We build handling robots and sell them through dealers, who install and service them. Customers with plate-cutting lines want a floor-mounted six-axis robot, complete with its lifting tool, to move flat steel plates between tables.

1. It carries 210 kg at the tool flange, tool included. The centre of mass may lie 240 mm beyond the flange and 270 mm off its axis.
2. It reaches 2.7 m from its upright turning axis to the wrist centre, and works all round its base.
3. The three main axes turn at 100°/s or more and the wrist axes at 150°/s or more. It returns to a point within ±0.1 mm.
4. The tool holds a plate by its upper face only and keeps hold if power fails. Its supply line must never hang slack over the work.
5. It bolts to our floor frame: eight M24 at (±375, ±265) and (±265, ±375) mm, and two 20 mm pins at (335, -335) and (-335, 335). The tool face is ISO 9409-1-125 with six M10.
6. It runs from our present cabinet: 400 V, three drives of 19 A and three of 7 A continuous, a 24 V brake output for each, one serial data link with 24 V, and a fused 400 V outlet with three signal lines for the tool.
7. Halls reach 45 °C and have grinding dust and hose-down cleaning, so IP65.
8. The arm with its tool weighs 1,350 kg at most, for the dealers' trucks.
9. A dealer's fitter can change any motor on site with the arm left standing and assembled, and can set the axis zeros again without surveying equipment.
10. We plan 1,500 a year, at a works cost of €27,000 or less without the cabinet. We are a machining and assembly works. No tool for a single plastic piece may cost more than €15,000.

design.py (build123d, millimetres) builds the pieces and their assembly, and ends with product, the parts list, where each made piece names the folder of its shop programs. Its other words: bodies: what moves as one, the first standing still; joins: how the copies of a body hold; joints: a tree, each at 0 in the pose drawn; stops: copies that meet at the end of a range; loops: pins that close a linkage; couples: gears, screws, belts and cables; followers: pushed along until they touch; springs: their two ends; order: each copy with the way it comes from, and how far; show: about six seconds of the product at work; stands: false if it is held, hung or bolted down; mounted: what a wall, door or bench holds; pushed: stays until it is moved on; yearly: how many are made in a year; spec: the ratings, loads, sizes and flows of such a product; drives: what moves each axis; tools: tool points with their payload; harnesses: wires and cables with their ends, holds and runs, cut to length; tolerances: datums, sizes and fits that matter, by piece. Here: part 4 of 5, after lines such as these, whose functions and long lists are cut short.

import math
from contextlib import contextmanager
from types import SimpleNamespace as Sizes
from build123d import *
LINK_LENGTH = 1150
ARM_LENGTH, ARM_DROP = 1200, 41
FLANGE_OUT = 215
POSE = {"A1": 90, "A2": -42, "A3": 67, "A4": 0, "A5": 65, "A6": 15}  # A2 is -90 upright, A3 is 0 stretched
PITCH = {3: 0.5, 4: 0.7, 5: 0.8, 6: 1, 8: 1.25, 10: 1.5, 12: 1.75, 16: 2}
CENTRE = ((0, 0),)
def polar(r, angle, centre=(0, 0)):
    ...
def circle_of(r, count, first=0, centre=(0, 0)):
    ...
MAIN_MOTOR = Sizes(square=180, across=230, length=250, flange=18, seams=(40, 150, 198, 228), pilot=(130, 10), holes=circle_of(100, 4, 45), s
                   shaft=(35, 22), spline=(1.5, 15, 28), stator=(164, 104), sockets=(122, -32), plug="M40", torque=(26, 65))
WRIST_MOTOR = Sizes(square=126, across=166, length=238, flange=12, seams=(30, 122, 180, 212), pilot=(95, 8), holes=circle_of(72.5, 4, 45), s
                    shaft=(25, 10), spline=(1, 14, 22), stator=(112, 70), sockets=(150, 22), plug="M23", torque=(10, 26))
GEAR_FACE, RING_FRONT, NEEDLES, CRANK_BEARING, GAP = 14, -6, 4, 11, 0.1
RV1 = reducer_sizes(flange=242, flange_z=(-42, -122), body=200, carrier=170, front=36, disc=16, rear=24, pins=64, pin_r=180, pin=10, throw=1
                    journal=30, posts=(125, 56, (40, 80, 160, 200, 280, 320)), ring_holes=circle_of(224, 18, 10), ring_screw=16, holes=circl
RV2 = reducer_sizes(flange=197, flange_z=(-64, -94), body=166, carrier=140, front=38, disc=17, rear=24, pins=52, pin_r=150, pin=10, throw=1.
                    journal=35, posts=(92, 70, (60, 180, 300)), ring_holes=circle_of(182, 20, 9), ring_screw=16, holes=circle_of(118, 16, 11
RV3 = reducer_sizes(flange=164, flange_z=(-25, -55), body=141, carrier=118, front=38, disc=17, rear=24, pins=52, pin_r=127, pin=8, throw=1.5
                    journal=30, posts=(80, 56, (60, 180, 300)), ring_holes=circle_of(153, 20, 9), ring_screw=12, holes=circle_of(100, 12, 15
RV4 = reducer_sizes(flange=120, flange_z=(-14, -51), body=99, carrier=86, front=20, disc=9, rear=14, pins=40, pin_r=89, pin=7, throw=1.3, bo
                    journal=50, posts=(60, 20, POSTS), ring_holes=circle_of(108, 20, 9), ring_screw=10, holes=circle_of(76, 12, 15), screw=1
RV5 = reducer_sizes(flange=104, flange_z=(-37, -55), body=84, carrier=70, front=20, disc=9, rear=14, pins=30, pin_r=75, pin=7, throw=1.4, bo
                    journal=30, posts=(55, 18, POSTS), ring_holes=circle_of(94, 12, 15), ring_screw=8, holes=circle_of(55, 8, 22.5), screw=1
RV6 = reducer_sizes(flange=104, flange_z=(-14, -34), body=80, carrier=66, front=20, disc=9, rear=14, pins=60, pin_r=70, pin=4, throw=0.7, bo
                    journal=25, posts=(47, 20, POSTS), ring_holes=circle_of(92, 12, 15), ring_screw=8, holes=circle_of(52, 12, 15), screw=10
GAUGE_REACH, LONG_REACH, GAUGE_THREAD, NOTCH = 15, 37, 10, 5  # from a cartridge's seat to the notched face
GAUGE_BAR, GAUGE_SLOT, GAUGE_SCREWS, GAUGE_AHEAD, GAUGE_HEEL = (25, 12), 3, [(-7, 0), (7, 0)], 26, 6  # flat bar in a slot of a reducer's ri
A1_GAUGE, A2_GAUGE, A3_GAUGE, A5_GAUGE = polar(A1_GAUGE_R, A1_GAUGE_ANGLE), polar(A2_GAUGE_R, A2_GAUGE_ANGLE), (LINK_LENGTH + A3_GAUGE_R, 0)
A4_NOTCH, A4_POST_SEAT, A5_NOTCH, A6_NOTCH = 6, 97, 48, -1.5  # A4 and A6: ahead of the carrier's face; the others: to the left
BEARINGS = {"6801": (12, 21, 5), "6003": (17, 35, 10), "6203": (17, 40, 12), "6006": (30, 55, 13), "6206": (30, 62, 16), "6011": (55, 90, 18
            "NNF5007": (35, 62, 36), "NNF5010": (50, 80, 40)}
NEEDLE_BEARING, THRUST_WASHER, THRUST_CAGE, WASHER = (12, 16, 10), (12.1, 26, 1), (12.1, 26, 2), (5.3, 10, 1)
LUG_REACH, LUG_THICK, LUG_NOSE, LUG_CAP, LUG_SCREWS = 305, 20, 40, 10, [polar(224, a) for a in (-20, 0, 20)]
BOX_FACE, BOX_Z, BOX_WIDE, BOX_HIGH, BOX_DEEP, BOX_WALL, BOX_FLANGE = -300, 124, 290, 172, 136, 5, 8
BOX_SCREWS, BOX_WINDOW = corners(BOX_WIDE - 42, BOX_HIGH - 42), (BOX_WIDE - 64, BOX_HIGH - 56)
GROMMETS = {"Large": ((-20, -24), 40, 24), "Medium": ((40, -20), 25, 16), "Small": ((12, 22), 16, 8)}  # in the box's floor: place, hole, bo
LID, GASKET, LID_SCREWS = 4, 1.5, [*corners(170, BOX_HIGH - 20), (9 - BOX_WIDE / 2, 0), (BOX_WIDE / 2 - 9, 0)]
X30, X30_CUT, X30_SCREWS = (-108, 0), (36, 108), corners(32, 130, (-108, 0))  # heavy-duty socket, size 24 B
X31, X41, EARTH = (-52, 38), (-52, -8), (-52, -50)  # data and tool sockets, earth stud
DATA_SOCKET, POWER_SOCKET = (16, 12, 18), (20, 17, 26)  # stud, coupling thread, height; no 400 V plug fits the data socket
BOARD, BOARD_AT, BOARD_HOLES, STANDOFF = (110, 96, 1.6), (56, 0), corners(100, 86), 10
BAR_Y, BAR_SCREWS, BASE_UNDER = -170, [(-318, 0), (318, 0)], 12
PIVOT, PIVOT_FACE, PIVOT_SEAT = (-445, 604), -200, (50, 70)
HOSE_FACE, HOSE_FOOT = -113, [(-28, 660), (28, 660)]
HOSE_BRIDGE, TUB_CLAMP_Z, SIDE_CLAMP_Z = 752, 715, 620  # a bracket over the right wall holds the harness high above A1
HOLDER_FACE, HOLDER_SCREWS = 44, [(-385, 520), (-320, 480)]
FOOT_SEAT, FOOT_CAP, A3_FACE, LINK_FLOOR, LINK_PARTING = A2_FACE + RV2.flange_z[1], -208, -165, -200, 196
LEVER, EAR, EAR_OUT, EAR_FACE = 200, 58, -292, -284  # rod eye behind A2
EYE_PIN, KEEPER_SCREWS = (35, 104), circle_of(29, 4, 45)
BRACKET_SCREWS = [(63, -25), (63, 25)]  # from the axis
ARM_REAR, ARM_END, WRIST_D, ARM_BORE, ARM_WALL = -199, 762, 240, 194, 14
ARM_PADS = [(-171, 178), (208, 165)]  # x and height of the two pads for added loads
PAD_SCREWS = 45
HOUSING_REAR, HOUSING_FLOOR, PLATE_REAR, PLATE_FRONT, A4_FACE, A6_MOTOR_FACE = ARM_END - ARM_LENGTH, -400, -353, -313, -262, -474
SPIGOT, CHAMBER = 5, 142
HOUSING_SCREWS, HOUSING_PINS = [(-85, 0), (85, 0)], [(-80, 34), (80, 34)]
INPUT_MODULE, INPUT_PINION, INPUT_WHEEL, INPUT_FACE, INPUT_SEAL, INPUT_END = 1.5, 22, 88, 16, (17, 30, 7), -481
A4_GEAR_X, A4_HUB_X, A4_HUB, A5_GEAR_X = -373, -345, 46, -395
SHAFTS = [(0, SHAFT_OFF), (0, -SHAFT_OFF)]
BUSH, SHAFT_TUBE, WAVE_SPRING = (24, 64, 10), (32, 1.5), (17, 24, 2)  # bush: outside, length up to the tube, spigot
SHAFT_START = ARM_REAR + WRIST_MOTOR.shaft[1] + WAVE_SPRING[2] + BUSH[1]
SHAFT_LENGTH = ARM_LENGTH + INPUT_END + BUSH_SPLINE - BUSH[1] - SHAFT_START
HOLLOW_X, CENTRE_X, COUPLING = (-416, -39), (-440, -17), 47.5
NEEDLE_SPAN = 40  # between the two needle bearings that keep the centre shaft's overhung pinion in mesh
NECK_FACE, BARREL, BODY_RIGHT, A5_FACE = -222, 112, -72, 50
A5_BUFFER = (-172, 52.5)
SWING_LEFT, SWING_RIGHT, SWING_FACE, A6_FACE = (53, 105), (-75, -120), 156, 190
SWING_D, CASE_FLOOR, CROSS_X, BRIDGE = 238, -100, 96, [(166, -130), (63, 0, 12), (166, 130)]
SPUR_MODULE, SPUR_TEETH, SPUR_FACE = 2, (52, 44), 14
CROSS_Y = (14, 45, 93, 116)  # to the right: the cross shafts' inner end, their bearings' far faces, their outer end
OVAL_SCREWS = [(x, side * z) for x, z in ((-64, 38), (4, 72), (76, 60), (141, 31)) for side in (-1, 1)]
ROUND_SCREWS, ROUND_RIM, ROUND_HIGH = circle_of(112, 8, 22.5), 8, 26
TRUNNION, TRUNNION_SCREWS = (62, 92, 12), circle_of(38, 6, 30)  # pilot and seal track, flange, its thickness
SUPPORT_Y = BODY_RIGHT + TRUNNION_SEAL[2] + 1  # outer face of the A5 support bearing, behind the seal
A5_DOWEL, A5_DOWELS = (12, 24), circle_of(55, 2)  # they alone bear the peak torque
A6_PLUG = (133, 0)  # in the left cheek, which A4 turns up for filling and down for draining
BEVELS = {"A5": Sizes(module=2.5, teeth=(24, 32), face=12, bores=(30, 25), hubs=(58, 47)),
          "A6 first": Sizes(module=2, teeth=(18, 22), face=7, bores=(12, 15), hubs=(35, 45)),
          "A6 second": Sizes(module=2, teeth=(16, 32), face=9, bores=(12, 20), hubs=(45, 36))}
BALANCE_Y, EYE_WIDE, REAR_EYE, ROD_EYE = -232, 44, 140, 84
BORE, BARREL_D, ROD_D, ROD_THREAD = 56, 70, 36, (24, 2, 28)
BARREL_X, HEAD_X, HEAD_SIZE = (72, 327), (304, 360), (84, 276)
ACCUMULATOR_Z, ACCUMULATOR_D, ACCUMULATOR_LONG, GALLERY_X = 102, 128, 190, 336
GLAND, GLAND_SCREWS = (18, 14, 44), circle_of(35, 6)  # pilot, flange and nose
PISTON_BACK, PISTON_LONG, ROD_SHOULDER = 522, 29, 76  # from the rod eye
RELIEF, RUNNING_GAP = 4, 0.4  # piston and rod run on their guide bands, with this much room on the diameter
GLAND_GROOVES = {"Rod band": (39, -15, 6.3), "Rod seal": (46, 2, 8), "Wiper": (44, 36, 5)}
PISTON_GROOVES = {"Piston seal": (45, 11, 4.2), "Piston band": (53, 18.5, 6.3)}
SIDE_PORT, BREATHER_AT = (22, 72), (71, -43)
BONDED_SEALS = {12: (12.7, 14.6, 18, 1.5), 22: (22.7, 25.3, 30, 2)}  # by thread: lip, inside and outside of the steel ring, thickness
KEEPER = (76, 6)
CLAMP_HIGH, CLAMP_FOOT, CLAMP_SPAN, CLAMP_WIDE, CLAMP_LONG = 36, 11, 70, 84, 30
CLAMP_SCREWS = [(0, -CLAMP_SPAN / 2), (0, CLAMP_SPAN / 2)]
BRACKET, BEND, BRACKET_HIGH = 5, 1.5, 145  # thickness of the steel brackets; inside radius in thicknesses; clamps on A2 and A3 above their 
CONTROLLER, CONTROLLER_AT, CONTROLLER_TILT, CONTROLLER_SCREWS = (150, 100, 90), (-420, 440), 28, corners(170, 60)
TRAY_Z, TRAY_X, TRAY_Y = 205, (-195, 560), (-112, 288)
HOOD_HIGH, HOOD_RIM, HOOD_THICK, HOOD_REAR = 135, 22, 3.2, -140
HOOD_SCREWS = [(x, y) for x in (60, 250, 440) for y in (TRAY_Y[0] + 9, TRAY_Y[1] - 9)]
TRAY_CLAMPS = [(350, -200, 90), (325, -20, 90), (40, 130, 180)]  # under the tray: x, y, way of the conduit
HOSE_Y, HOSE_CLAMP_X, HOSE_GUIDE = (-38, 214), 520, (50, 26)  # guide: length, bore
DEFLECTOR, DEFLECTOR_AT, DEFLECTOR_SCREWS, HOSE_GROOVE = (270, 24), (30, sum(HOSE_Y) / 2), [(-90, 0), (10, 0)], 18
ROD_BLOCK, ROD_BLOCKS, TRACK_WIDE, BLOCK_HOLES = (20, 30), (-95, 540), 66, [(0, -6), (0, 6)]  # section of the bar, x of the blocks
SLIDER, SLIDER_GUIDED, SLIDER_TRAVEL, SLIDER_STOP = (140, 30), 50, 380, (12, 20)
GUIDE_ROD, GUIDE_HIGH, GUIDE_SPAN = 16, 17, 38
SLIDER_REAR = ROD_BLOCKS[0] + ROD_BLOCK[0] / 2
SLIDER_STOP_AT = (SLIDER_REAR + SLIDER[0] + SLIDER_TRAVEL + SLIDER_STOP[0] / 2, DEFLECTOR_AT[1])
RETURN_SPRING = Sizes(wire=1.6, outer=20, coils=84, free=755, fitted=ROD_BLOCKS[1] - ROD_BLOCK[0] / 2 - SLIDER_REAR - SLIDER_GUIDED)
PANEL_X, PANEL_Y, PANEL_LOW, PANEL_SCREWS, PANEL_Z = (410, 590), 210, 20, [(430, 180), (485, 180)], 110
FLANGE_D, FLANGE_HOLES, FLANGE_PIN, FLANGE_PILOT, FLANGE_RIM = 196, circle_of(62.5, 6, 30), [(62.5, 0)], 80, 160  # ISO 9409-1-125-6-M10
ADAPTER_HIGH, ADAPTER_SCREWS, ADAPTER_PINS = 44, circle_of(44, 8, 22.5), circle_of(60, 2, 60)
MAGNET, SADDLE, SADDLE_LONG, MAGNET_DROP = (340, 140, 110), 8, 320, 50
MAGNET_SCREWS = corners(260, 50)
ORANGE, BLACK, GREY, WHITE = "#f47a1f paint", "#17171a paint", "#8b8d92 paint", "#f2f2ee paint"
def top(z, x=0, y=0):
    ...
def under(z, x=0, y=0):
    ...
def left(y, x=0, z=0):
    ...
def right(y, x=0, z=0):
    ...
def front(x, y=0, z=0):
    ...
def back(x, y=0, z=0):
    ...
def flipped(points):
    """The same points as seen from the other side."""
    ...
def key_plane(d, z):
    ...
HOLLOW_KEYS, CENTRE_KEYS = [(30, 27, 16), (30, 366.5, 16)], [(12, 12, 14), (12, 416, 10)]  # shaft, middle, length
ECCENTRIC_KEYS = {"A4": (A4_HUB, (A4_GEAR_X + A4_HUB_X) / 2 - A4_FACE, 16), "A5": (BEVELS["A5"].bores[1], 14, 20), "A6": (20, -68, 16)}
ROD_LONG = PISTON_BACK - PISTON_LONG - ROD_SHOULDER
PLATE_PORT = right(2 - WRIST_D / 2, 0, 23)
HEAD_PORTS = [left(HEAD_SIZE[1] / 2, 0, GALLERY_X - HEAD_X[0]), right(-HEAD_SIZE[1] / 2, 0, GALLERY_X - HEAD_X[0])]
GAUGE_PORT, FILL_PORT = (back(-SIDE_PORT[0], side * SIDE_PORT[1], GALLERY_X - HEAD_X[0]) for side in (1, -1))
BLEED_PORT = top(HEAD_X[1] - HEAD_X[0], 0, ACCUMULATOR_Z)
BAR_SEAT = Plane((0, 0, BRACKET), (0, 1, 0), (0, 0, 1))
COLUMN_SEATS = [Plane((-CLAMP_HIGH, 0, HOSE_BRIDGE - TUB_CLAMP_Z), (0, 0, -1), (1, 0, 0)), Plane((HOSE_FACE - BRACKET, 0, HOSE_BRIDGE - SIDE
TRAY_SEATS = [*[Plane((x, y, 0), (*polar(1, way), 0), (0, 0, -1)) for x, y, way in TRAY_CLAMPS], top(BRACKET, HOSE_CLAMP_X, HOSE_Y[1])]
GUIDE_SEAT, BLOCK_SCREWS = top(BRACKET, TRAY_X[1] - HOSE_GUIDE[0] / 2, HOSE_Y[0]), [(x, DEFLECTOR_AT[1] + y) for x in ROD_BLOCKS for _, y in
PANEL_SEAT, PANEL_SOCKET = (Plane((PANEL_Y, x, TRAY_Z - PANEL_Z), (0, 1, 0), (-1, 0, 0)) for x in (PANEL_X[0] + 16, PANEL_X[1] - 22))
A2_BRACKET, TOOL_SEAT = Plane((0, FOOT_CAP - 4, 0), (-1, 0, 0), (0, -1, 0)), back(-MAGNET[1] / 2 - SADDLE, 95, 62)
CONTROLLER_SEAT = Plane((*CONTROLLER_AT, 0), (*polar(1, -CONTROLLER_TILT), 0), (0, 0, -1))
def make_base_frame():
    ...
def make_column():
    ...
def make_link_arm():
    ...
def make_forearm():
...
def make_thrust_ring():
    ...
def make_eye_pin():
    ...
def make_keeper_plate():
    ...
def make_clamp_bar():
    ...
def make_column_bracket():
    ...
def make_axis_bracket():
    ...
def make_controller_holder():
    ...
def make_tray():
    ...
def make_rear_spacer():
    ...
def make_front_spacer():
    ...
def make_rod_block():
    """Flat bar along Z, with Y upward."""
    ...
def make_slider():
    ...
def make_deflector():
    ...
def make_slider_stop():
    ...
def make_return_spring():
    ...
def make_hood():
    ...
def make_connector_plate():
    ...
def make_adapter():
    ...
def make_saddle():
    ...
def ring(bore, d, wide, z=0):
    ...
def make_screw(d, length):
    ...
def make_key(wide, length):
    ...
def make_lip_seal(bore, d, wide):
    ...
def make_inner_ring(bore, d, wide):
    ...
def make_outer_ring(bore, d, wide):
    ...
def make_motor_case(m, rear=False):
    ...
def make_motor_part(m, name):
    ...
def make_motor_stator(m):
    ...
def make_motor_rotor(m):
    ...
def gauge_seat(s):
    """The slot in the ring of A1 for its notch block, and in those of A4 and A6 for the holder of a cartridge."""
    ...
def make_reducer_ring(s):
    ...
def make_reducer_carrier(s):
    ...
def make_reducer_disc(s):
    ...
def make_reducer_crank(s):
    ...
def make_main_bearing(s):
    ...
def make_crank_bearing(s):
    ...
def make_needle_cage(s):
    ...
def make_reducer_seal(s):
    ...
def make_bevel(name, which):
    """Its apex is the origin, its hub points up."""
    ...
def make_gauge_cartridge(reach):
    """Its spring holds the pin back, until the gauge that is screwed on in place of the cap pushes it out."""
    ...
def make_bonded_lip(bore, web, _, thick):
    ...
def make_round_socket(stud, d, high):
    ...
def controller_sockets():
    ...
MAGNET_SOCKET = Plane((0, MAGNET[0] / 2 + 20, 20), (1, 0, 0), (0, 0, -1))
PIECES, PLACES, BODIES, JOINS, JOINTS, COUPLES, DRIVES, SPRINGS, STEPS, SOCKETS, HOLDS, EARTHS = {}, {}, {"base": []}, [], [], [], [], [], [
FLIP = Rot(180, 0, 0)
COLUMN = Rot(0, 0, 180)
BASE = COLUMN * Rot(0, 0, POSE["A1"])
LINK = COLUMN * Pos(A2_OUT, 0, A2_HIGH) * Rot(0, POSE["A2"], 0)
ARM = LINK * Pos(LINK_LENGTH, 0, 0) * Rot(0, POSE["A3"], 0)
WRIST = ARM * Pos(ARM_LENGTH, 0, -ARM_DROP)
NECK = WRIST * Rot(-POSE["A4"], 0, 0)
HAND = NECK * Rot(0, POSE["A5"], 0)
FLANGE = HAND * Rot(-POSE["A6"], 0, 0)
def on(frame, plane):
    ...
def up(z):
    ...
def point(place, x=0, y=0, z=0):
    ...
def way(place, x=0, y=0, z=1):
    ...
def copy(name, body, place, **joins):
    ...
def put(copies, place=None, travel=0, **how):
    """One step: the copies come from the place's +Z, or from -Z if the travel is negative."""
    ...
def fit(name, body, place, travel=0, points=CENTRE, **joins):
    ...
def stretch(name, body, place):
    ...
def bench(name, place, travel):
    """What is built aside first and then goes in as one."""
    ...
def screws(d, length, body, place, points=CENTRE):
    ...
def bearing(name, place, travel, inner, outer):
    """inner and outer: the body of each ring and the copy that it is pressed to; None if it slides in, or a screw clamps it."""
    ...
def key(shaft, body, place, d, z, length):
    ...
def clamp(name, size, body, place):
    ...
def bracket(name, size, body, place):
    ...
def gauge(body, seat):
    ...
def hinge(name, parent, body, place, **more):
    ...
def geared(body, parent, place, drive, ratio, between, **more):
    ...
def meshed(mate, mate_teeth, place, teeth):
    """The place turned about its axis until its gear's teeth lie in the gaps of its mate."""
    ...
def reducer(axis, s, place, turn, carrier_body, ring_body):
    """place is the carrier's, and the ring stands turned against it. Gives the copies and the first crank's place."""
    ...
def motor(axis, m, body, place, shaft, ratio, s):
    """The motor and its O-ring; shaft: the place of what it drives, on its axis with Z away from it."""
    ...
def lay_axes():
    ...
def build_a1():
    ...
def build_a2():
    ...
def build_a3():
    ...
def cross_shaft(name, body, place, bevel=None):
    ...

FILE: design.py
def build_wrist():
    a4_face, a5_face, a6_face = on(NECK, front(A4_FACE)), on(NECK, right(A5_FACE)), on(FLANGE, front(A6_FACE))
    (rv4, a4_crank), (rv5, a5_crank) = reducer("A4", RV4, a4_face, POSE["A4"], "wrist", "arm"), reducer("A5", RV5, a5_face, -POSE["A5"], "wrist", "swing")
    rv6, a6_crank = reducer("A6", RV6, a6_face, POSE["A6"], "flange", "swing")
    (a5_in, a5_out), (first_in, first_out), (second_in, second_out) = (b.teeth for b in BEVELS.values())
    ahead, rearward, side, step = on(WRIST, front(0)), on(WRIST, back(0)), on(HAND, right(0)), INPUT_WHEEL / INPUT_PINION
    # the shafts, each turned to mesh with the one that it drives; all are measured from their bevel's apex
    a5_wheel, a6_wheel = a5_crank * up(A5_FACE) * FLIP, a6_crank * up(CROSS_X - A6_FACE)
    hollow = meshed(a5_wheel, a5_out, rearward, a5_in) * FLIP
    second = meshed(a6_wheel, second_out, side * Pos(CROSS_X, 0), second_in)
    first = meshed(second, SPUR_TEETH[1], side, SPUR_TEETH[0])
    centre = meshed(first, first_out, rearward, first_in) * FLIP
    inputs = {axis: meshed(wheel, INPUT_WHEEL, ahead * Pos(*p), INPUT_PINION) for axis, wheel, p in zip(("A4", "A5"), (a4_crank, hollow), SHAFTS)}
    with bench("wrist", ahead, 320):
        neck = fit("Wrist body", "wrist", NECK)
        fit("Short notch post", "wrist", on(NECK, left(A4_POST_SEAT, A4_FACE + A4_NOTCH)), 20, press=neck)
        for z, face in ((A5_BUFFER[1], top), (-A5_BUFFER[1], under)):
            fit("Stud buffer", "wrist", on(NECK, face(z, A5_BUFFER[0])), 20)
        bearing("6011", on(NECK, left(SUPPORT_Y)), -40, ("swing", None), ("wrist", neck))
        fit("Trunnion seal", "wrist", on(NECK, left(BODY_RIGHT)), -20, press=neck)
        with bench("shaft cartridge", rearward, 260):
            tube = fit("Hollow shaft", "hollow shaft", hollow * up(HOLLOW_X[0]))
            bearing("6206", rearward * up(BEVELS["A5"].hubs[0]), -50, ("hollow shaft", tube), ("wrist", "Bearing sleeve-1"))
            for deep in (NEEDLE_SPAN, 0):
                fit("Needle bearing", "hollow shaft", rearward * up(deep - HOLLOW_X[1]), -20 - deep, press=tube)
            key(tube, "hollow shaft", hollow * up(HOLLOW_X[0]), *HOLLOW_KEYS[1])
            fit("A5 bevel pinion", "hollow shaft", hollow * FLIP, -40, press=tube)
            bearing("6801", ahead * up(HOLLOW_X[0]), -20, ("A6 rotor", None), ("hollow shaft", tube))
            core = fit("Centre shaft", "A6 rotor", centre * up(CENTRE_X[0]), -410)
            for name, body, z in (("Thrust washer", "hollow shaft", 0), ("Thrust cage", "A6 rotor", THRUST_WASHER[2]), ("Thrust washer", "A6 rotor", THRUST_WASHER[2] + THRUST_CAGE[2])):
                fit(name, body, ahead * up(HOLLOW_X[1] + z), 30)
            key(core, "A6 rotor", centre * up(CENTRE_X[0]), *CENTRE_KEYS[1])
            fit("A6 first bevel pinion", "A6 rotor", centre * FLIP, -30, press=core)
            fit("Bearing sleeve", "wrist", a4_face, -400, press=neck)
        put(rv4, rearward, 200)
        collar = on(NECK, front(NECK_FACE))
        for p in RV4.holes:
            put([copy("Screw M10x55", "wrist", collar * Pos(*p))], path=[way(collar, z=57), way(collar, *p, 0)])
        plate_at = ahead * up(PLATE_REAR)
        disc = fit("Bearing plate", "arm", plate_at, -140)
        fit("Oil plug", "arm", on(plate_at, PLATE_PORT), 20)
        fit("Dowel 8x20", "arm", plate_at * up(-10.5), -20, HOUSING_PINS, press=disc)
        for axis, shaft in inputs.items():
            bearing("6003", shaft * up(PLATE_REAR), -20, (f"{axis} rotor", f"{axis} pinion-1"), ("arm", None))
        put([copy("Key 6x16", "A4 crank 1", on(a4_crank, key_plane(*ECCENTRIC_KEYS["A4"][:2])), press="A4 crank-1")], path=[way(a4_crank, 5, 0, 0), way(a4_crank, z=-100)])
        fit("A4 wheel", "A4 crank 1", a4_crank * up(A4_GEAR_X - A4_FACE), -110, press="A4 crank-1")
        fit("A4 pinion", "A4 rotor", inputs["A4"] * up(HOUSING_FLOOR), -110)
        key(tube, "hollow shaft", hollow * up(HOLLOW_X[0]), *HOLLOW_KEYS[0])
        fit("A5 wheel", "hollow shaft", hollow * up(A5_GEAR_X + INPUT_FACE) * FLIP, 110, press=tube)
        fit("A5 pinion", "A5 rotor", inputs["A5"] * up(HOUSING_FLOOR), -150)
        for axis, shaft in inputs.items():
            bearing("6003", shaft * up(HOUSING_FLOOR) * FLIP, 100, (f"{axis} rotor", f"{axis} pinion-1"), ("arm", None))
        bearing("6006", rearward * up(-HOUSING_FLOOR), 100, ("hollow shaft", tube), ("arm", None))
        key(core, "A6 rotor", centre * up(CENTRE_X[0]), *CENTRE_KEYS[0])
        fit("Coupling", "A6 rotor", centre * up(HOLLOW_X[0] - COUPLING - GAP), -70, press=core)
        with bench("wrist housing", rearward, 140):
            housing = fit("Wrist housing", "arm", plate_at * Rot(0, 180, 0))
            fit("Input seal", "arm", ahead * up(HOUSING_FLOOR - BEARINGS["6003"][2] - INPUT_SEAL[2] - 1), 80, SHAFTS, press=housing)
        screws(8, 110, "arm", rearward * up(SPIGOT - HOUSING_REAR), HOUSING_SCREWS)
        with bench("A6 motor", rearward, 50):
            motor("A6", WRIST_MOTOR, "arm", rearward * up(-A6_MOTOR_FACE), centre, (RV6.pins - 1) * second_out / second_in * SPUR_TEETH[1] / SPUR_TEETH[0] * first_out / first_in, RV6)
        screws(8, 30, "arm", rearward * up(WRIST_MOTOR.flange - A6_MOTOR_FACE), WRIST_MOTOR.holes)
    screws(10, 180, "arm", ahead * up(A4_FACE + RV4.flange_z[0]), RV4.ring_holes)
    gauge("arm", on(ahead * up(A4_FACE), gauge_seat(RV4)))
    put([copy("Swing frame", "swing", HAND)], on(HAND, front(0)), 220)
    fit("Dowel 12x24", "wrist", on(NECK, left(A5_FACE - A5_DOWEL[1] / 2)), 80, A5_DOWELS, press=neck)
    with bench("A5 gear", a5_face, -100):
        put(rv5)
        key("A5 crank-1", "A5 crank 1", a5_crank, *ECCENTRIC_KEYS["A5"])
        fit("A5 bevel wheel", "A5 crank 1", a5_wheel, -40, press="A5 crank-1")
    cheek = on(HAND, left(SWING_LEFT[1]))
    screws(10, 70, "wrist", on(NECK, left(SWING_LEFT[1])), RV5.holes)
    screws(8, 35, "swing", cheek, RV5.ring_holes)
    fit("Round cover", "swing", cheek, 30)
    screws(6, 20, "swing", cheek * up(ROUND_RIM), ROUND_SCREWS)
    fit("Oil plug", "swing", cheek * up(ROUND_HIGH), 20)
    fit("Oil plug", "swing", cheek, 20, [A6_PLUG])
    fit("Gauge cartridge", "swing", on(HAND, left(A5_NOTCH + GAUGE_REACH)), 20, [A5_GAUGE])
    with bench("trunnion", side, 120):
        fit("Trunnion", "swing", side)
        first_shaft = cross_shaft("First cross shaft", "first cross shaft", first)
        fit("A6 first bevel wheel", "first cross shaft", first, -40, press=first_shaft)
    screws(5, 12, "swing", side * up(-CASE_FLOOR - 5.5), TRUNNION_SCREWS)
    second_shaft = cross_shaft("Cross shaft", "second cross shaft", second, "A6 second bevel pinion")
    fit("Spur driver", "first cross shaft", first * up(CROSS_Y[3]) * FLIP, -40, press=first_shaft)
    fit("Spur follower", "second cross shaft", second * up(CROSS_Y[3]) * FLIP, -40, press=second_shaft)
    fit("Oval cover", "swing", side * up(-SWING_RIGHT[1]), 20)
    screws(6, 16, "swing", side * up(5 - SWING_RIGHT[1]), OVAL_SCREWS)
    with bench("A6 gear", a6_face, 70):
        put(rv6)
        key("A6 crank-1", "A6 crank 1", a6_crank, *ECCENTRIC_KEYS["A6"])
        fit("A6 second bevel wheel", "A6 crank 1", a6_wheel, -40, press="A6 crank-1")
    screws(8, 30, "swing", on(HAND, front(A6_FACE + RV6.flange_z[0])), RV6.ring_holes)
    gauge("swing", on(on(HAND, front(A6_FACE)), gauge_seat(RV6)))
    fit("Tool flange", "flange", a6_face, 20)
    screws(10, 30, "flange", on(FLANGE, front(FLANGE_OUT - 11)), RV6.holes)
    for (axis, shaft), p, ratio, s in zip(inputs.items(), SHAFTS, ((RV4.pins - 1) * step, RV5.pins * step * a5_out / a5_in), (RV4, RV5)):
        body, start, seat = f"{axis} rotor", shaft * up(SHAFT_START - ARM_LENGTH), on(ARM, back(ARM_REAR, 0, p[1] - ARM_DROP)) * Rot(0, 0, -90)
        with bench(f"{axis} connecting shaft", rearward, 960):
            pipe = fit("Shaft tube", body, start)
            for end in (start * up(-BUSH[1]), start * up(SHAFT_LENGTH + BUSH[1]) * FLIP):
                fit("Spline bush", body, end, -20, weld=pipe)
        with bench(f"{axis} motor", rearward, 50):
            motor(axis, WRIST_MOTOR, "arm", seat, shaft, ratio, s)
            fit("Wave spring", body, start * up(-BUSH[1] - WAVE_SPRING[2]), 30)
        screws(8, 30, "arm", seat * up(WRIST_MOTOR.flange), WRIST_MOTOR.holes)
    # The wrist is a differential: the hollow shaft turns with A4 too, the A6 rotor with A4 and A5; each couple gives its own axis's share only
    geared("A4 rotor", "arm", inputs["A4"] * up(A4_GEAR_X) * FLIP, "A4 crank 1", -step, ["A4 pinion-1", "A4 wheel-1"])
    geared("hollow shaft", "arm", rearward * up(-HOUSING_FLOOR), "A5 crank 1", -a5_out / a5_in, ["A5 bevel pinion-1", "A5 bevel wheel-1"])
    geared("A5 rotor", "arm", inputs["A5"] * up(A5_GEAR_X) * FLIP, "hollow shaft", -step, ["A5 pinion-1", "A5 wheel-1"])
    geared("second cross shaft", "swing", second * up(70), "A6 crank 1", second_out / second_in, ["A6 second bevel pinion-1", "A6 second bevel wheel-1"])
    geared("first cross shaft", "swing", first * up(70), "second cross shaft", -SPUR_TEETH[1] / SPUR_TEETH[0], ["Spur driver-1", "Spur follower-1"])
    geared("A6 rotor", "arm", rearward * up(-A6_MOTOR_FACE), "first cross shaft", -first_out / first_in, ["A6 first bevel pinion-1", "A6 first bevel wheel-1"])


ROD_EYE_AT = LINK * Pos(0, BALANCE_Y, LEVER)


def build_counterbalance():
    reach = (COLUMN.inverse() * ROD_EYE_AT).position - Vector(PIVOT[0], BALANCE_Y, PIVOT[1])
    frame = COLUMN * Pos(PIVOT[0], BALANCE_Y, PIVOT[1]) * Rot(0, -math.degrees(math.atan2(reach.Z, reach.X)), 0)
    axis, pivot, eye, head_at = on(frame, front(0)), on(frame, right(0)), on(ROD_EYE_AT, right(0)), on(frame, front(HEAD_X[0]))
    piston_at, gland_at, rear_wide, front_wide = axis * up(reach.length - PISTON_BACK), axis * up(HEAD_X[1]), BEARINGS["NNF5010"][2], BEARINGS["NNF5007"][2]
    with bench("counterbalance", COLUMN, 300):
        barrel = fit("Barrel", "cylinder", axis * up(BARREL_X[0]))
        put([copy("Rear eye", "cylinder", frame, weld=barrel)], axis, -20)
        fit("Cylinder head", "cylinder", head_at, 30, weld=barrel)
        with bench("piston rod", axis, 200):
            fit("Piston rod", "rod", piston_at * up(PISTON_LONG))
            stretch("O-ring 21", "rod", piston_at * up(PISTON_LONG - RELIEF / 2))
            fit("Piston", "rod", piston_at, -32)
            for name, (_, z, _) in PISTON_GROOVES.items():
                stretch(name, "rod", piston_at * up(z + GAP))
        with bench("gland", axis, 320):
            fit("Gland", "cylinder", gland_at)
            stretch("O-ring 51", "cylinder", gland_at * up(-6))
            for name, (_, z, _) in GLAND_GROOVES.items():
                stretch(name, "cylinder", gland_at * up(z + GAP))
        screws(8, 30, "cylinder", gland_at * up(GLAND[1]), GLAND_SCREWS)
        put([copy("Rod eye", "rod", frame * Pos(reach.length, 0) * Rot(0, 180, 0))], axis, 30)
        for name, d, port in (*[("Accumulator", 22, under(0, 0, side * ACCUMULATOR_Z)) for side in (-1, 1)], ("Pressure gauge", 12, GAUGE_PORT), ("Test coupling", 12, FILL_PORT), ("Test coupling", 12, BLEED_PORT)):
            put([copy(f"Bonded seal M{d} {part}", "cylinder", on(head_at, port)) for part in ("ring", "lip")], on(head_at, port), 10)
            fit(name, "cylinder", on(head_at, port) * up(BONDED_SEALS[d][3]), 16)
        fit("Breather", "cylinder", on(frame, under(BREATHER_AT[1], BREATHER_AT[0])), 10)
        for name, port in zip(("Oil plug", "Bursting plug"), HEAD_PORTS):
            fit(name, "cylinder", on(head_at, port), 20)
        bearing("NNF5010", pivot * up(-rear_wide / 2), 60, ("column", None), ("cylinder", "Rear eye-1"))
        bearing("NNF5007", eye * up(-front_wide / 2), 60, ("link", "Eye pin-1"), ("rod", "Rod eye-1"))
        fit("Pivot spacer", "column", on(COLUMN, right(PIVOT_FACE, *PIVOT)), -20)
        for face in (eye, eye * FLIP):
            fit("Thrust ring", "link", face * up(front_wide / 2), 20)
    fit("Pivot pin", "column", pivot * up(rear_wide / 2), 130)
    screws(12, 150, "column", pivot * up(rear_wide / 2 + 8))
    ear = on(LINK, right(EAR_FACE, 0, LEVER))
    fit("Eye pin", "link", ear * up(-EYE_PIN[1]), 120, press="Link arm-1")
    fit("Keeper plate", "link", ear, 20)
    screws(8, 20, "link", ear * up(KEEPER[1]), KEEPER_SCREWS)
    hinge("balance pivot", "column", "cylinder", pivot)
    JOINTS.append({"name": "balance stroke", "type": "slide", "on": "cylinder", "moves": "rod", "at": point(gland_at), "axis": way(axis),
                   "range": [round(x + PISTON_BACK - reach.length, 2) for x in (BARREL_X[0], HEAD_X[1] - GLAND[0] - PISTON_LONG)]})


BOX = on(BASE, right(BOX_FACE, 0, BOX_Z))
LID_AT = BOX * up(BOX_DEEP + GASKET)
HOLDER_AT = on(COLUMN, right(HOLDER_FACE + BRACKET))
TRAY = ARM * up(TRAY_Z)
PANEL = on(TRAY, Plane((0, 0, 0), (0, 1, 0), (0, 0, -1)))
TOOL = on(FLANGE, front(FLANGE_OUT + ADAPTER_HIGH)) * Rot(0, 0, 90)


def build_fittings():
    bar = on(BASE, top(BASE_UNDER - BRACKET, 0, BAR_Y))
    with bench("clamp bar", bar, -90):
        fit("Clamp bar", "base", bar)
        clamp("base", "Small", "base", on(bar, BAR_SEAT))
    screws(6, 16, "base", bar * FLIP, BAR_SCREWS)
    fit("Connector box", "base", BOX, 30)
    EARTHS["base"] = screws(6, 20, "base", BOX * up(BOX_FLANGE), BOX_SCREWS)
    for size, (at, _, _) in GROMMETS.items():
        HOLDS[f"{size.lower()} grommet"] = {"by": stretch(f"{size} grommet", "base", BOX * Pos(*at)), "at": point(BOX, *at, BOX_FLANGE / 2), "along": way(BOX)}
    bridge = on(COLUMN, Plane((0, 0, HOSE_BRIDGE), (0, 1, 0), (0, 0, -1)))
    with bench("column bracket", COLUMN, 180):
        fit("Column bracket", "column", bridge)
        for name, size, seat in zip(("tub", "wall"), ("Small", "Medium"), COLUMN_SEATS):
            clamp(name, size, "column", on(bridge, seat))
    screws(8, 16, "column", on(COLUMN, right(HOSE_FACE - BRACKET)), HOSE_FOOT)
    bracket("A2", "Medium", "link", on(LINK, A2_BRACKET))
    bracket("A3", "Medium", "link", on(LINK, right(LINK_FLOOR, LINK_LENGTH)))
    fit("Controller holder", "column", HOLDER_AT, -20)
    screws(10, 16, "column", HOLDER_AT * FLIP, flipped(HOLDER_SCREWS))
    fit("Magnet controller", "column", on(HOLDER_AT, CONTROLLER_SEAT), 120)
    screws(5, 10, "column", on(HOLDER_AT, CONTROLLER_SEAT) * up(4), CONTROLLER_SCREWS)


def build_hose_return():
    track, across = TRAY * Pos(0, DEFLECTOR_AT[1], BRACKET), Rot(90, 0, 0) * up(-TRACK_WIDE / 2)
    rods, pair, start = on(track, front(0, 0, GUIDE_HIGH)), circle_of(GUIDE_SPAN / 2, 2), SLIDER_REAR + SLIDER_GUIDED
    rear, ahead = (track * Pos(x, 0, ROD_BLOCK[1] / 2) * Rot(0, 0, turn) * across for x, turn in zip(ROD_BLOCKS, (0, 180)))
    put([copy("Rod block", "arm", rear)], TRAY, 20)
    screws(5, 16, "arm", TRAY * FLIP, flipped(BLOCK_SCREWS[:2]))
    fit("Guide rod", "arm", rods * up(ROD_BLOCKS[0]), 20, pair)
    put([copy("Slider", "slider", track * Pos(SLIDER_REAR + SLIDER[0] / 2, 0, GUIDE_HIGH) * across)], rods, 640)
    for p in pair:
        spring = fit("Return spring", "arm", rods * up(start), 600, [p])
        SPRINGS.append({"copy": spring, "from": ["slider", point(rods, *p, start)], "to": ["arm", point(rods, *p, start + RETURN_SPRING.fitted)]})
    put([copy("Rod block", "arm", ahead)], rods, 30)
    screws(5, 16, "arm", TRAY * FLIP, flipped(BLOCK_SCREWS[2:]))
    fit("Slider stop", "arm", TRAY * up(BRACKET), 50, [SLIDER_STOP_AT])
    screws(5, 25, "arm", TRAY * up(BRACKET + SLIDER_STOP[1]), [SLIDER_STOP_AT])
    deck = track * Pos(DEFLECTOR_AT[0], 0, GUIDE_HIGH + SLIDER[1] / 2)
    fit("Deflector", "slider", deck, 50)
    screws(5, 35, "slider", deck * up(DEFLECTOR[1]), DEFLECTOR_SCREWS)
    fit("Hose guide", "arm", on(TRAY, GUIDE_SEAT), 20)
    screws(5, 16, "arm", on(TRAY, GUIDE_SEAT) * up(CLAMP_FOOT), CLAMP_SCREWS)
    JOINTS.append({"name": "hose return", "type": "slide", "on": "arm", "moves": "slider", "at": point(rods, z=start), "axis": way(rods), "range": [0, SLIDER_TRAVEL]})


def build_dress_pack():
    pads = [[(x, -PAD_SCREWS), (x, PAD_SCREWS)] for x, _ in ARM_PADS]
    for name, (_, high), points in zip(("Rear spacer", "Front spacer"), ARM_PADS, pads):
        fit(name, "arm", ARM * up(high), 20, points)
    with bench("dress pack", TRAY, 250):
        fit("Tray", "arm", TRAY)
        for name, size, seat in zip(("elbow", "tray", "motors", "hose"), ("Medium", "Medium", "Small", "Medium"), TRAY_SEATS):
            clamp(name, size, "arm", on(TRAY, seat))
        fit("Connector plate", "arm", PANEL, 20)
        screws(5, 10, "arm", TRAY * FLIP * up(BRACKET), flipped(PANEL_SCREWS))
        clamp("plate", "Medium", "arm", on(PANEL, PANEL_SEAT))
        fit("Tool socket", "arm", on(PANEL, PANEL_SOCKET), 20)
        build_hose_return()
    for length, points in zip((50, 60), pads):
        screws(10, length, "arm", TRAY * up(BRACKET), points)
    flange = on(FLANGE, front(FLANGE_OUT))
    fit("Dowel 10x20", "flange", flange * up(-9.5), 20, FLANGE_PIN, press="Tool flange-1")
    fit("Adapter", "flange", flange, 20)
    screws(10, 45, "flange", flange * up(ADAPTER_HIGH - 13), FLANGE_HOLES)
    fit("Dowel 10x20", "flange", flange * up(ADAPTER_HIGH + SADDLE - 20), 20, ADAPTER_PINS, press="Adapter-1")
    fit("Saddle", "flange", TOOL, 20)
    clamp("tool", "Thin", "flange", on(TOOL, TOOL_SEAT))
    screws(10, 25, "flange", TOOL * up(SADDLE), ADAPTER_SCREWS)
    magnet = fit("Magnet", "flange", TOOL * up(MAGNET_DROP), 120)
    for side, x in ((front, 1), (back, -1)):
        screws(10, 25, "flange", on(TOOL, side(x * (MAGNET[1] / 2 + SADDLE), 0, MAGNET_DROP + MAGNET[2] / 2)), MAGNET_SCREWS)
    fit("Hood", "arm", TRAY * up(BRACKET), 140)
    fit("Washer M5", "arm", TRAY * up(BRACKET + HOOD_THICK), 10, HOOD_SCREWS)
    screws(5, 10, "arm", TRAY * up(BRACKET + HOOD_THICK + WASHER[2]), HOOD_SCREWS)
    fit("Steel plate", "flange", TOOL * up(MAGNET_DROP + MAGNET[2]), 20, magnet=magnet)


def close_box():
    fit("Box gasket", "base", BOX * up(BOX_DEEP), 20)
    with bench("box lid", BOX, 40):
        fit("Box lid", "base", LID_AT)
        fit("Motor socket", "base", LID_AT * up(LID), 20, [X30])
        screws(4, 10, "base", LID_AT * up(LID + 5), X30_SCREWS)
        fit("Data socket", "base", LID_AT * up(LID), 20, [X31])
        fit("Supply socket", "base", LID_AT * up(LID), 20, [X41])
        fit("Earth screw", "base", LID_AT * Pos(*EARTH) * FLIP, 30)
        fit("Earth nut", "base", LID_AT * up(LID), 30, [EARTH])
        board = LID_AT * Pos(*BOARD_AT) * FLIP
        fit("Standoff", "base", board, 10, BOARD_HOLES)
        fit("Resolver board", "base", board * up(STANDOFF), 20)
        screws(3, 6, "base", board * up(STANDOFF + BOARD[2]), BOARD_HOLES)
    screws(6, 16, "base", LID_AT * up(LID), LID_SCREWS)


for build in (lay_axes, build_a1, build_a2, build_a3, build_wrist, build_fittings, build_counterbalance, build_dress_pack, close_box):
    build()

# ================================================================ wiring
# The cabinet, which is left out, holds the drives and the two-channel stop circuit that cuts them and drops the brakes. Its rails:
#   400 V three-phase from one drive an axis, 19 A for A1 to A3 (47 A for a second) and 7 A for A4 to A6: X30, motor cable, power socket of each motor
#   24 V, 1.2 A from one brake output an axis: X30, two cores of the same motor cable
#   24 V, 0.2 A and the data pair: X31, resolver board; the board feeds and reads each resolver and winding thermometer through its resolver cable
#   400 V, pulses of 10 A and 3 A in the mean for the magnet: X41, magnet controller, socket on the forearm, dress pack, magnet
#   24 V, 0.02 A for the order to grip and the controller's report that it has: three more cores from X41
# The cabinet fuses each rail. Earth comes in at X30 and goes to the lid, the base, the link arm and each motor, and from X41 to controller and magnet.
# The resolver screens are earthed at the motors, and through the board's standoffs on the lid.
ROTORS = list(enumerate(POSE))
MOTOR_CORES = [("U", "black"), ("V", "brown"), ("W", "grey"), ("PE", "green-yellow"), ("BRAKE+", "red"), ("BRAKE-", "blue")]
MOTOR_PINS = [1, 2, 6, 3, 4, 5]
TOOL_CORES = [("1", "brown", 3), ("2", "blue", 3), ("PE", "green-yellow", 0)]
MAGNET_CORES = [("L1", 1.5, "brown", 3), ("L2", 1.5, "black", 3), ("PE", 1.5, "green-yellow", 0), ("GRIP", 0.5, "red", 0.02), ("GRIPPED", 0.5, "white", 0.02), ("COMMON", 0.5, "blue", 0.04)]
PANEL_SOCKET_AT = on(PANEL, PANEL_SOCKET)


def end(label, by, place, **more):
    row = list(Vector(way(place)).cross(Vector(more["exit"]))) if "exit" in more else way(place, 0, 1, 0)
    return {"on": label, "by": by, "at": point(place), "out": way(place), "row": row, **more}


def led(frame, *points):
    return [point(frame, *p) for p in points]


def motor_wires(k, axis):
    """Single cores, which bear the twist of A1 and A3."""
    size, amps = ("6 mm2 ETFE", 19) if k < 3 else ("1.5 mm2", 7)
    return [["PE" if net == "PE" else f"{axis}_{net}", f"X30.{6 * k + n + 1}", f"XM{k + 1}.{MOTOR_PINS[n]}", f"{size if n < 4 else '0.5 mm2'} flex 600 V {colour}", amps if n < 3 else 1.2 * (n > 3)]
            for n, (net, colour) in enumerate(MOTOR_CORES)]


def resolver_cable(k):
    """Four twisted pairs; the screen's drain wire goes to pin 9 at both ends."""
    nets = ["EXC_P", "EXC_N", f"SIN{k}_P", f"SIN{k}_N", f"COS{k}_P", f"COS{k}_N", f"TEMP{k}", "GND", "SCREEN"]
    colours = ["white", "brown", "green", "yellow", "grey", "pink", "blue", "red", "bare"]
    return {"kind": "8x0.14 screened robot cable", "from": f"J{k}", "to": f"XP{k}", "cores": [[net, str(n), str(n), colour, 0.02] for n, (net, colour) in enumerate(zip(nets, colours), 1)]}


def tool_cable(net, start, stop):
    return {"kind": "3x1.5 robot cable", "from": start, "to": stop, "cores": [[core if core == "PE" else net + core, str(n), str(n), colour, amps] for n, (core, colour, amps) in enumerate(TOOL_CORES, 1)]}


def conduit(bore, *via):
    return {"via": list(via), "cover": f"conduit {bore}"}


def sleeve(*via):
    return {"via": list(via), "cover": "sleeve"}


def branch(*via):
    return sleeve(*via) if via[-1].startswith("XM") else list(via)


BOW = [(*polar((HOSE_Y[1] - HOSE_Y[0]) / 2, a, DEFLECTOR_AT), BRACKET + GUIDE_HIGH + (SLIDER[1] + DEFLECTOR[1]) / 2) for a in range(90, 271, 30)]
INSIDE_LID = LID_AT * up(-6)
HARNESSES = [
    {"name": "Robot", "after": "@dress pack",
     "ends": {"X30": end("Motor socket-1", "heavy-duty 40", INSIDE_LID * Pos(*X30) * FLIP, amps=40, fitted_in_place=True),
              "X41": end("Supply socket-1", "M17 6", INSIDE_LID * Pos(*X41) * FLIP, keyed="size and six-pole insert", fitted_in_place=True),
              **{f"J{k + 1}": {"board": "Resolver board-1", "ref": f"J{k + 1}", "keyed": "numbered sleeves"} for k, _ in ROTORS},
              **{f"X{kind}{k + 1}": end(SOCKETS[axis][0], by, place, keyed="length of the branch", fitted_in_place=True) for k, axis in ROTORS for kind, by, place in zip("MP", (f"{(MAIN_MOTOR if k < 3 else WRIST_MOTOR).plug} 6", "M23 12"), SOCKETS[axis][1])},
              **{name: end("Magnet controller-1", by, on(on(HOLDER_AT, CONTROLLER_SEAT), at) * up(14)) for name, by, at in zip(("XC1", "XC2"), ("M17 6", "M17 3"), controller_sockets())},
              "link": end(EARTHS["A2"], "ring M8", on(LINK, A2_BRACKET) * Pos(*BRACKET_SCREWS[0], BRACKET) * Rot(90, 0, 0), row=way(LINK, 0, -1, 0)),
              "X42": end("Tool socket-1", "M17 3", PANEL_SOCKET_AT * up(-LID - 6) * FLIP, exit=way(ARM, z=-1))},
     "holds": {name: HOLDS[name] for name in ("large grommet", "medium grommet", "small grommet", "base", "tub", "wall", "A2", "A3", "elbow", "tray", "motors")}
     | {"controller": {"at": point(COLUMN, -300, 111, 660), "along": way(COLUMN, -0.3, 0, -0.95)}},
     "runs": [["X30", 155, "large grommet"], ["X41", 150, "small grommet"], *[[f"J{k + 1}", 165 + 5 * k, "medium grommet"] for k, _ in ROTORS],
              *[{"via": [f"{size} grommet", long, "base"], "cover": "ties"} for size, long in (("large", 152), ("medium", 160), ("small", 175))],
              sleeve("base", 790, *led(BASE, (0, -95, 55), (0, -40, 85), (0, -8, 135), (0, 0, 200), (0, 0, 420)), "tub"),  # the cores lie loose in it, and twist over 570 mm of the axis
              *[branch("tub", long, *led(COLUMN, (-15, 15, 800), (-110, 70 + y, 850), (-260, 140 + y, 740), (-335, 195 + y, 590)), name) for name, y, long in (("XP1", 20, 770), ("XM1", -20, 720))],
              *[branch("tub", long, *led(COLUMN, (0, 20, 790), (0, 70, 815), (0, 118, 770), (25, 100, 660)), name) for name, long in (("XP2", 490), ("XM2", 500))],
              conduit(25, "tub", 530, *led(COLUMN, (-25, 5, 810), (-110, 40, 860), (-230, 100, 790)), "controller"), sleeve("controller", 140, "XC1"), ["controller", 150, "XC2"],
              sleeve("tub", 365, *led(COLUMN, (0, -20, 790), (0, -77, 815), (0, -135, 790)), "wall"),
              conduit(31, "wall", 1160, *led(COLUMN, (0, -175, 520), (5, -270, 470), (90, -500, 545), (270, -520, 635)), "A2"),
              ["A2", 205, *led(on(LINK, A2_BRACKET), (10, -45, 70), (50, -65, 20)), "link"],
              conduit(31, "A2", 1322, *led(LINK, (30, -272, 0), (110, -245, 0), (600, -250, 0), (1040, -242, 0), (1120, -268, 0)), "A3"),
              conduit(31, "A3", 920, *led(ARM, (55, -550, 30), (280, -570, 130), (TRAY_CLAMPS[0][0], -380, 169)), "elbow"),
              conduit(31, "elbow", 183, "tray"),
              conduit(25, "tray", 390, *led(ARM, (275, 100, 169)), "motors"),
              *[branch("motors", long, *led(ARM, (-150, 170, 160), (-270, 215, 80)), name) for name, long in (("XP3", 490), ("XM3", 540))],
              *[branch("motors", long, *led(ARM, (-150, 150, 165), (-300, 225, z)), name) for name, z, long in (("XM4", 100, 530), ("XP4", 100, 500), ("XM5", -40, 640), ("XP5", -40, 585))],
              *[branch("tray", long, *led(ARM, (290, 130, 140), (270, 175, 20), (300, 100, -41)), name) for name, long in (("XM6", 595), ("XP6", 560))],
              ["tray", 625, *led(ARM, (330, 125, 140), (420, 150, 10), (510, 230, -30)), "X42"]],
     "wires": [wire for k, axis in ROTORS for wire in motor_wires(k, axis)]
     + [[net, f"X41.{n}", f"XC1.{n}", f"{size} mm2 flex 600 V {colour}", amps] for n, (net, size, colour, amps) in enumerate(MAGNET_CORES, 1)]
     + [["PE", "X30.37", "link.1", "4 mm2 flex 600 V green-yellow"]],
     "cables": [*[resolver_cable(k + 1) for k, _ in ROTORS], tool_cable("COIL", "XC2", "X42")]},
    {"name": "Box", "after": "Resolver board-1",
     "ends": {"X31": end("Data socket-1", "solder", INSIDE_LID * Pos(*X31) * FLIP, pitch=3, keyed="M12 with A coding"), "J7": {"board": "Resolver board-1", "ref": "J7"}},
     "runs": [{"via": ["X31", 130, "J7"], "cover": "twisted"}],
     "wires": [[net, f"X31.{n}", f"J7.{n}", f"AWG24 {colour}", amps] for n, (net, colour, amps) in enumerate((("+24V", "red", 0.2), ("GND", "black", 0.2), ("DATA_A", "green", 0.03), ("DATA_B", "yellow", 0.03)), 1)]},
    {"name": "Earth", "after": "Box gasket-1",
     "ends": {"frame": end("Motor socket-1", "ferrule", INSIDE_LID * Pos(X30[0] + 17, -30, 3) * Rot(0, 90, 0)), "stud": end("Earth screw-1", "ring M6", LID_AT * Pos(*EARTH) * Rot(0, -90, 0), row=way(LID_AT, z=-1)),
              "base": end(EARTHS["base"], "ring M6", BOX * Pos(*BOX_SCREWS[0], BOX_FLANGE) * Rot(0, 90, 0), row=way(BOX))},
     "runs": [["frame", 75, "stud"], ["stud", 180, "base"]], "wires": [["PE", "stud.1", f"{name}.1", "6 mm2 ETFE flex green-yellow"] for name in ("frame", "base")]},
    {"name": "Dress pack", "after": "Magnet-1",
     "ends": {"X43": end("Tool socket-1", "M17 3", PANEL_SOCKET_AT * up(POWER_SOCKET[2]), exit=way(ARM, -1, 0, 0)), "XT": end("Magnet-1", "M17 3", on(TOOL * up(MAGNET_DROP), MAGNET_SOCKET) * up(14))},
     "holds": {name: HOLDS[name] for name in ("plate", "hose", "tool")},
     "runs": [["X43", 140, "plate"],
              conduit(31, "plate", 1205, *led(ARM, (300, 190, 85), (190, 215, -20), (250, 230, -130), (480, 230, -90), (630, 230, 40), (645, 220, 180)), "hose"),
              conduit(12, "hose", 2500, *led(TRAY, *BOW, *[(x, HOSE_Y[0], BRACKET + CLAMP_HIGH) for x in (480, 590)]), *led(ARM, (780, -90, 170), (930, -150, -60)),
                      *led(TOOL, (-250, 20, -20), (-190, -40, 45), (-114, 10, 62)), "tool"),
              ["tool", 275, *led(TOOL, (-112, 145, 55), (-85, 178, 0), (-35, 185, -55)), "XT"]],
     "cables": [tool_cable("COIL", "X43", "XT")]},
]

# ================================================================ list of pieces
IRON, CAST_ALUMINIUM, ALUMINIUM, CAST_STEEL = "ductile iron", "aluminium A356", "aluminium 6061-T6", "cast steel"
MILD, S355, C45, ALLOY, GEAR_STEEL = "mild steel S235", "structural steel S355", "steel C45", "alloy steel 42CrMo4", "case-hardening steel 16MnCr5"
WEAR_STEEL, ACETAL = "wear steel 450 HB", "acetal (POM)"

DENSITY = {"steel": 7.8, "aluminium": 2.7, "brass": 8.5, "rubber NBR": 1.5, "TPU": 1.2, "PA6": 1.14, "PTFE": 3}
MOTORS = {"Main motor": (MAIN_MOTOR, "AC servo motor 400 V 6 kW 26 N m, to 5000 rpm, brake 24 V, resolver"), "Wrist motor": (WRIST_MOTOR, "AC servo motor 400 V 3 kW 10 N m, to 5000 rpm, brake 24 V, resolver")}
REDUCERS = dict(zip(POSE, (RV1, RV2, RV3, RV4, RV5, RV6)))


def listed(name, piece, **entry):
    PIECES[name] = entry
    return [place * piece for place in PLACES[name]]


def made(name, piece, material, finish, **more):
    return listed(name, piece, folder=name.lower().replace(" ", "_"), material=material, finish=finish, **more)


def bought(name, piece, title, material="steel", finish="steel", grams=None, **more):
    return listed(name, piece, bought=title, material=material, finish=finish, grams=grams or round(piece.volume * DENSITY[material] / 1000, 1), **more)


def thread(d, pitch, z0, z1, male=True, at=Plane.XY, points=CENTRE):
    return [{"male": male, "d": d, "pitch": pitch, "from": point(at.location, *p, z0), "to": point(at.location, *p, z1)} for p in points]


def screw(d, length, name=None):
    return listed(name or f"Screw M{d}x{length}", make_screw(d, length), bought=f"ISO4762 M{d}x{length}")


def bearing_ring(name, side):
    sizes = BEARINGS[name]
    piece = (make_inner_ring if side == "inner" else make_outer_ring)(*sizes)
    if sizes[0] < 30:
        return listed(f"Bearing {name} {side}", piece, bought=f"BEARING {name}")
    return bought(f"Bearing {name} {side}", piece, f"{'sealed cylindrical roller' if 'NNF' in name else 'ball'} bearing {name}{' C3' * (name in ('6206', 'NNF5007'))}, {' x '.join(map(str, sizes))}")


def parallel_key(wide, length):
    return bought(f"Key {wide}x{length}", make_key(wide, length), f"parallel key DIN6885 A {wide} x {wide} x {length}, steel C45")


def lip_seal(name, sizes):
    return bought(name, make_lip_seal(*sizes), f"radial shaft seal DIN 3760 A {' x '.join(map(str, sizes))}, NBR", "rubber NBR", "black rubber")


def gauge_cartridge(name, reach):
    return bought(name, make_gauge_cartridge(reach), f"gauge cartridge M12 with cap and sprung pin, reach {reach}, stroke 6, for zeroing an axis", threads=thread(12, PITCH[12], 0, -GAUGE_THREAD))


def bonded_seal(d, part):
    sizes = BONDED_SEALS[d]
    title = f"bonded seal M{d}, {sizes[0]} x {sizes[2]} x {sizes[3]}, steel and NBR"
    if part == "ring":
        return bought(f"Bonded seal M{d} ring", ring(*sizes[1:]), title, finish="zinc steel")
    return bought(f"Bonded seal M{d} lip", make_bonded_lip(*sizes), title, "rubber NBR", "black rubber")


def groove_ring(name, face, wide, title, material, **more):
    """A seal or guide band that reaches from the floor of its groove to the diameter face."""
    return bought(name, ring(*sorted((face, (GLAND_GROOVES | PISTON_GROOVES)[name][0])), wide), title, material, "black rubber" if "rubber" in material else "brown plastic", **more)


def round_socket(name, sizes, title):
    return bought(name, make_round_socket(*sizes), f"panel socket {title}, stud M{sizes[0]}x1.5", "brass", "nickel", threads=thread(sizes[0], 1.5, 0, -LID - 6))


def motor_piece(kind, name, rear=False):
    m, title = MOTORS[kind]
    if name == "case":
        return bought("A6 motor case" if rear else f"{kind} case", make_motor_case(m, rear), title, "aluminium", BLACK)
    piece = make_motor_rotor(m) if name == "rotor" else make_motor_stator(m) if name == "stator" else make_motor_part(m, name)
    more = {"threads": thread(8, PITCH[8], 0, -22, False, under(-m.shaft[1] - m.spline[2]))} if name == "rotor" and m is MAIN_MOTOR else {}
    return bought(f"{kind} {name}", piece, title, finish="copper" if name in ("stator", "resolver") else "steel", **more)


def reducer_piece(axis, name):
    s, more = REDUCERS[axis], {}
    make = {"pin ring": make_reducer_ring, "carrier": make_reducer_carrier, "cycloid disc": make_reducer_disc, "crank": make_reducer_crank, "crank bearing": make_crank_bearing,
            "needle cage": make_needle_cage, "main bearing": make_main_bearing, "main seal": make_reducer_seal}[name]
    if name == "pin ring":
        more = {"finish": ORANGE, "threads": thread(5, PITCH[5], 0, -12, False, gauge_seat(s), GAUGE_SCREWS) * (s in (RV1, RV4, RV6)) + thread(16, PITCH[16], 0, -28, False, top(s.flange_z[0]), LUG_SCREWS) * (s is RV1)}
    elif name == "carrier" and s is not RV5:
        more = {"threads": thread(s.screw, PITCH[s.screw], 0, -s.thread, False, points=s.holes)}
    elif name == "main seal":
        more = {"material": "rubber NBR", "finish": "black rubber"}
    return bought(f"{axis} {name}", make(s), f"cycloidal reducer {s.rated} N m with main bearings, {2 * s.flange} across", **more)


def bevel_gear(name, which):
    s = BEVELS[name]
    return bought(f"{name} bevel {('pinion', 'wheel')[which]}", make_bevel(name, which), f"lapped bevel gear pair {s.teeth[0]}:{s.teeth[1]}, module {s.module}, case-hardened")


if __name__ == "__main__":
    assembly = Compound(children=[
        *made("Base frame", make_base_frame(), IRON, BLACK),  # Base frame
        *made("Column", make_column(), IRON, ORANGE),  # Column
        *made("Link arm", make_link_arm(), IRON, ORANGE),  # Link arm
        *made("Forearm", make_forearm(), CAST_ALUMINIUM, ORANGE),  # Forearm
        *made("Wrist housing", make_wrist_housing(), CAST_ALUMINIUM, ORANGE),  # Wrist housing
        *made("Bearing plate", make_bearing_plate(), ALUMINIUM, ORANGE),  # Bearing plate
        *made("Wrist body", make_wrist_body(), IRON, ORANGE),  # Wrist body
        *made("Swing frame", make_swing_frame(), IRON, ORANGE),  # Swing frame
        *made("Oval cover", make_oval_cover(), CAST_ALUMINIUM, ORANGE),  # Oval cover
        *made("Round cover", make_round_cover(), CAST_ALUMINIUM, ORANGE),  # Round cover
        *made("Trunnion", make_trunnion(), ALLOY, "steel"),  # Trunnion
        *made("Tool flange", make_tool_flange(), ALLOY, "blackened steel"),  # Tool flange
        *made("Cable tube", make_cable_tube(), C45, "steel"),  # Cable tube
        *made("Tube spacer", make_tube_spacer(), MILD, "steel"),  # Tube spacer
        *made("Centre gear", make_centre_gear(), GEAR_STEEL, "steel"),  # Centre gear
        *made("A1 pinion", make_a1_pinion(), GEAR_STEEL, "steel"),  # A1 pinion
        *made("Main pinion", make_main_pinion(), GEAR_STEEL, "steel"),  # Main pinion
        *made("A4 pinion", make_a4_pinion(), GEAR_STEEL, "steel"),  # A4 pinion
        *made("A5 pinion", make_a5_pinion(), GEAR_STEEL, "steel"),  # A5 pinion
        *made("A4 wheel", make_a4_wheel(), GEAR_STEEL, "steel"),  # A4 wheel
        *made("A5 wheel", make_a5_wheel(), GEAR_STEEL, "steel"),  # A5 wheel
        *made("Spur driver", make_spur_driver(), GEAR_STEEL, "steel"),  # Spur driver
        *made("Spur follower", make_spur_follower(), GEAR_STEEL, "steel"),  # Spur follower
        *made("Hollow shaft", make_hollow_shaft(), ALLOY, "steel"),  # Hollow shaft
        *made("First cross shaft", make_first_cross_shaft(), ALLOY, "steel"),  # First cross shaft
        *made("Cross shaft", make_cross_shaft(), ALLOY, "steel"),  # Cross shaft
        *made("Coupling", make_coupling(), ALLOY, "steel"),  # Coupling
        *made("Centre shaft", make_centre_shaft(), GEAR_STEEL, "steel"),  # Centre shaft
        *made("Spline bush", make_spline_bush(), GEAR_STEEL, "steel"),  # Spline bush
        *made("Shaft tube", make_shaft_tube(), S355, "steel"),  # Shaft tube
        *made("Bearing sleeve", make_bearing_sleeve(), S355, "steel"),  # Bearing sleeve
        *made("Stop lug", make_stop_lug(), WEAR_STEEL, ORANGE),  # Stop lug
        *made("Trailing stop", make_trailing_stop(), C45, "blackened steel"),  # Trailing stop
        *made("Tower cover", make_tower_cover(), MILD, BLACK),  # Tower cover
        *made("Long notch post", make_long_notch_post(), C45, "blackened steel"),  # Long notch post
        *made("Short notch post", make_short_notch_post(), C45, "blackened steel"),  # Short notch post
        *made("Notch block", make_notch_block(), C45, "blackened steel"),  # Notch block
        *made("Gauge holder", make_gauge_holder(), C45, "blackened steel"),  # Gauge holder
        *made("Rear eye", make_rear_eye(), CAST_STEEL, BLACK),  # Rear eye
        *made("Barrel", make_barrel(), S355, BLACK),  # Barrel
        *made("Cylinder head", make_cylinder_head(), CAST_STEEL, BLACK),  # Cylinder head
        *made("Gland", make_gland(), IRON, "blackened steel"),  # Gland
        *made("Piston", make_piston(), IRON, "steel", threads=thread(*ROD_THREAD[:2], PISTON_LONG - RELIEF, 0, False)),  # Piston
        *made("Piston rod", make_piston_rod(), ALLOY, "chrome", threads=thread(*ROD_THREAD[:2], -RELIEF, -ROD_THREAD[2]) + thread(*ROD_THREAD[:2], RELIEF, ROD_THREAD[2], at=top(ROD_LONG))),  # Piston rod
        *made("Rod eye", make_rod_eye(), CAST_STEEL, BLACK, threads=thread(*ROD_THREAD[:2], 0, -ROD_THREAD[2] - 3, False, front(ROD_SHOULDER))),  # Rod eye
        *made("Pivot pin", make_pivot_pin(), ALLOY, "blackened steel"),  # Pivot pin
        *made("Pivot spacer", make_pivot_spacer(), C45, "blackened steel"),  # Pivot spacer
        *made("Eye pin", make_eye_pin(), ALLOY, "steel"),  # Eye pin
        *made("Thrust ring", make_thrust_ring(), C45, "blackened steel"),  # Thrust ring
        *made("Keeper plate", make_keeper_plate(), MILD, ORANGE),  # Keeper plate
        *made("Connector box", make_connector_box(), CAST_ALUMINIUM, BLACK),  # Connector box
        *made("Box gasket", make_box_gasket(), "rubber NBR", "black rubber"),  # Box gasket
        *made("Box lid", make_box_lid(), MILD, BLACK),  # Box lid
        *made("Resolver board", make_resolver_board(), "FR4", "green plastic"),  # Resolver board
        *made("Clamp bar", make_clamp_bar(), MILD, "zinc steel"),  # Clamp bar
        *made("Column bracket", make_column_bracket(), MILD, "zinc steel"),  # Column bracket
        *made("Axis bracket", make_axis_bracket(), MILD, "zinc steel"),  # Axis bracket
        *made("Controller holder", make_controller_holder(), MILD, GREY),  # Controller holder
        *made("Tray", make_tray(), MILD, BLACK),  # Tray
        *made("Rear spacer", make_rear_spacer(), C45, "blackened steel"),  # Rear spacer
        *made("Front spacer", make_front_spacer(), C45, "blackened steel"),  # Front spacer
        *made("Rod block", make_rod_block(), ALUMINIUM, "aluminium"),  # Rod block
        *made("Slider", make_slider(), ACETAL, "black plastic"),  # Slider
        *made("Deflector", make_deflector(), ACETAL, "black plastic"),  # Deflector
        *made("Slider stop", make_slider_stop(), ALUMINIUM, "aluminium"),  # Slider stop
        *made("Return spring", make_return_spring(), "spring steel", "zinc steel"),  # Return spring
        *made("Hood", make_hood(), "ABS", "#121214 plastic"),  # Hood
        *made("Connector plate", make_connector_plate(), MILD, GREY),  # Connector plate
        *made("Adapter", make_adapter(), C45, "blackened steel"),  # Adapter
        *made("Saddle", make_saddle(), S355, WHITE),  # Saddle
        *motor_piece("Main motor", "case"),  # Main motor case
        *motor_piece("Main motor", "stator"),  # Main motor stator
        *motor_piece("Main motor", "rotor"),  # Main motor rotor
        *motor_piece("Main motor", "bearing"),  # Main motor bearing
        *motor_piece("Main motor", "brake"),  # Main motor brake
        *motor_piece("Main motor", "resolver"),  # Main motor resolver
        *motor_piece("Wrist motor", "case"),  # Wrist motor case
        *motor_piece("Wrist motor", "stator"),  # Wrist motor stator
        *motor_piece("Wrist motor", "rotor"),  # Wrist motor rotor
        *motor_piece("Wrist motor", "bearing"),  # Wrist motor bearing
        *motor_piece("Wrist motor", "brake"),  # Wrist motor brake
        *motor_piece("Wrist motor", "resolver"),  # Wrist motor resolver
        *motor_piece("Wrist motor", "case", rear=True),  # A6 motor case
        *reducer_piece("A1", "pin ring"),  # A1 pin ring
        *reducer_piece("A1", "carrier"),  # A1 carrier
        *reducer_piece("A1", "cycloid disc"),  # A1 cycloid disc
        *reducer_piece("A1", "crank"),  # A1 crank
        *reducer_piece("A1", "crank bearing"),  # A1 crank bearing
        *reducer_piece("A1", "needle cage"),  # A1 needle cage
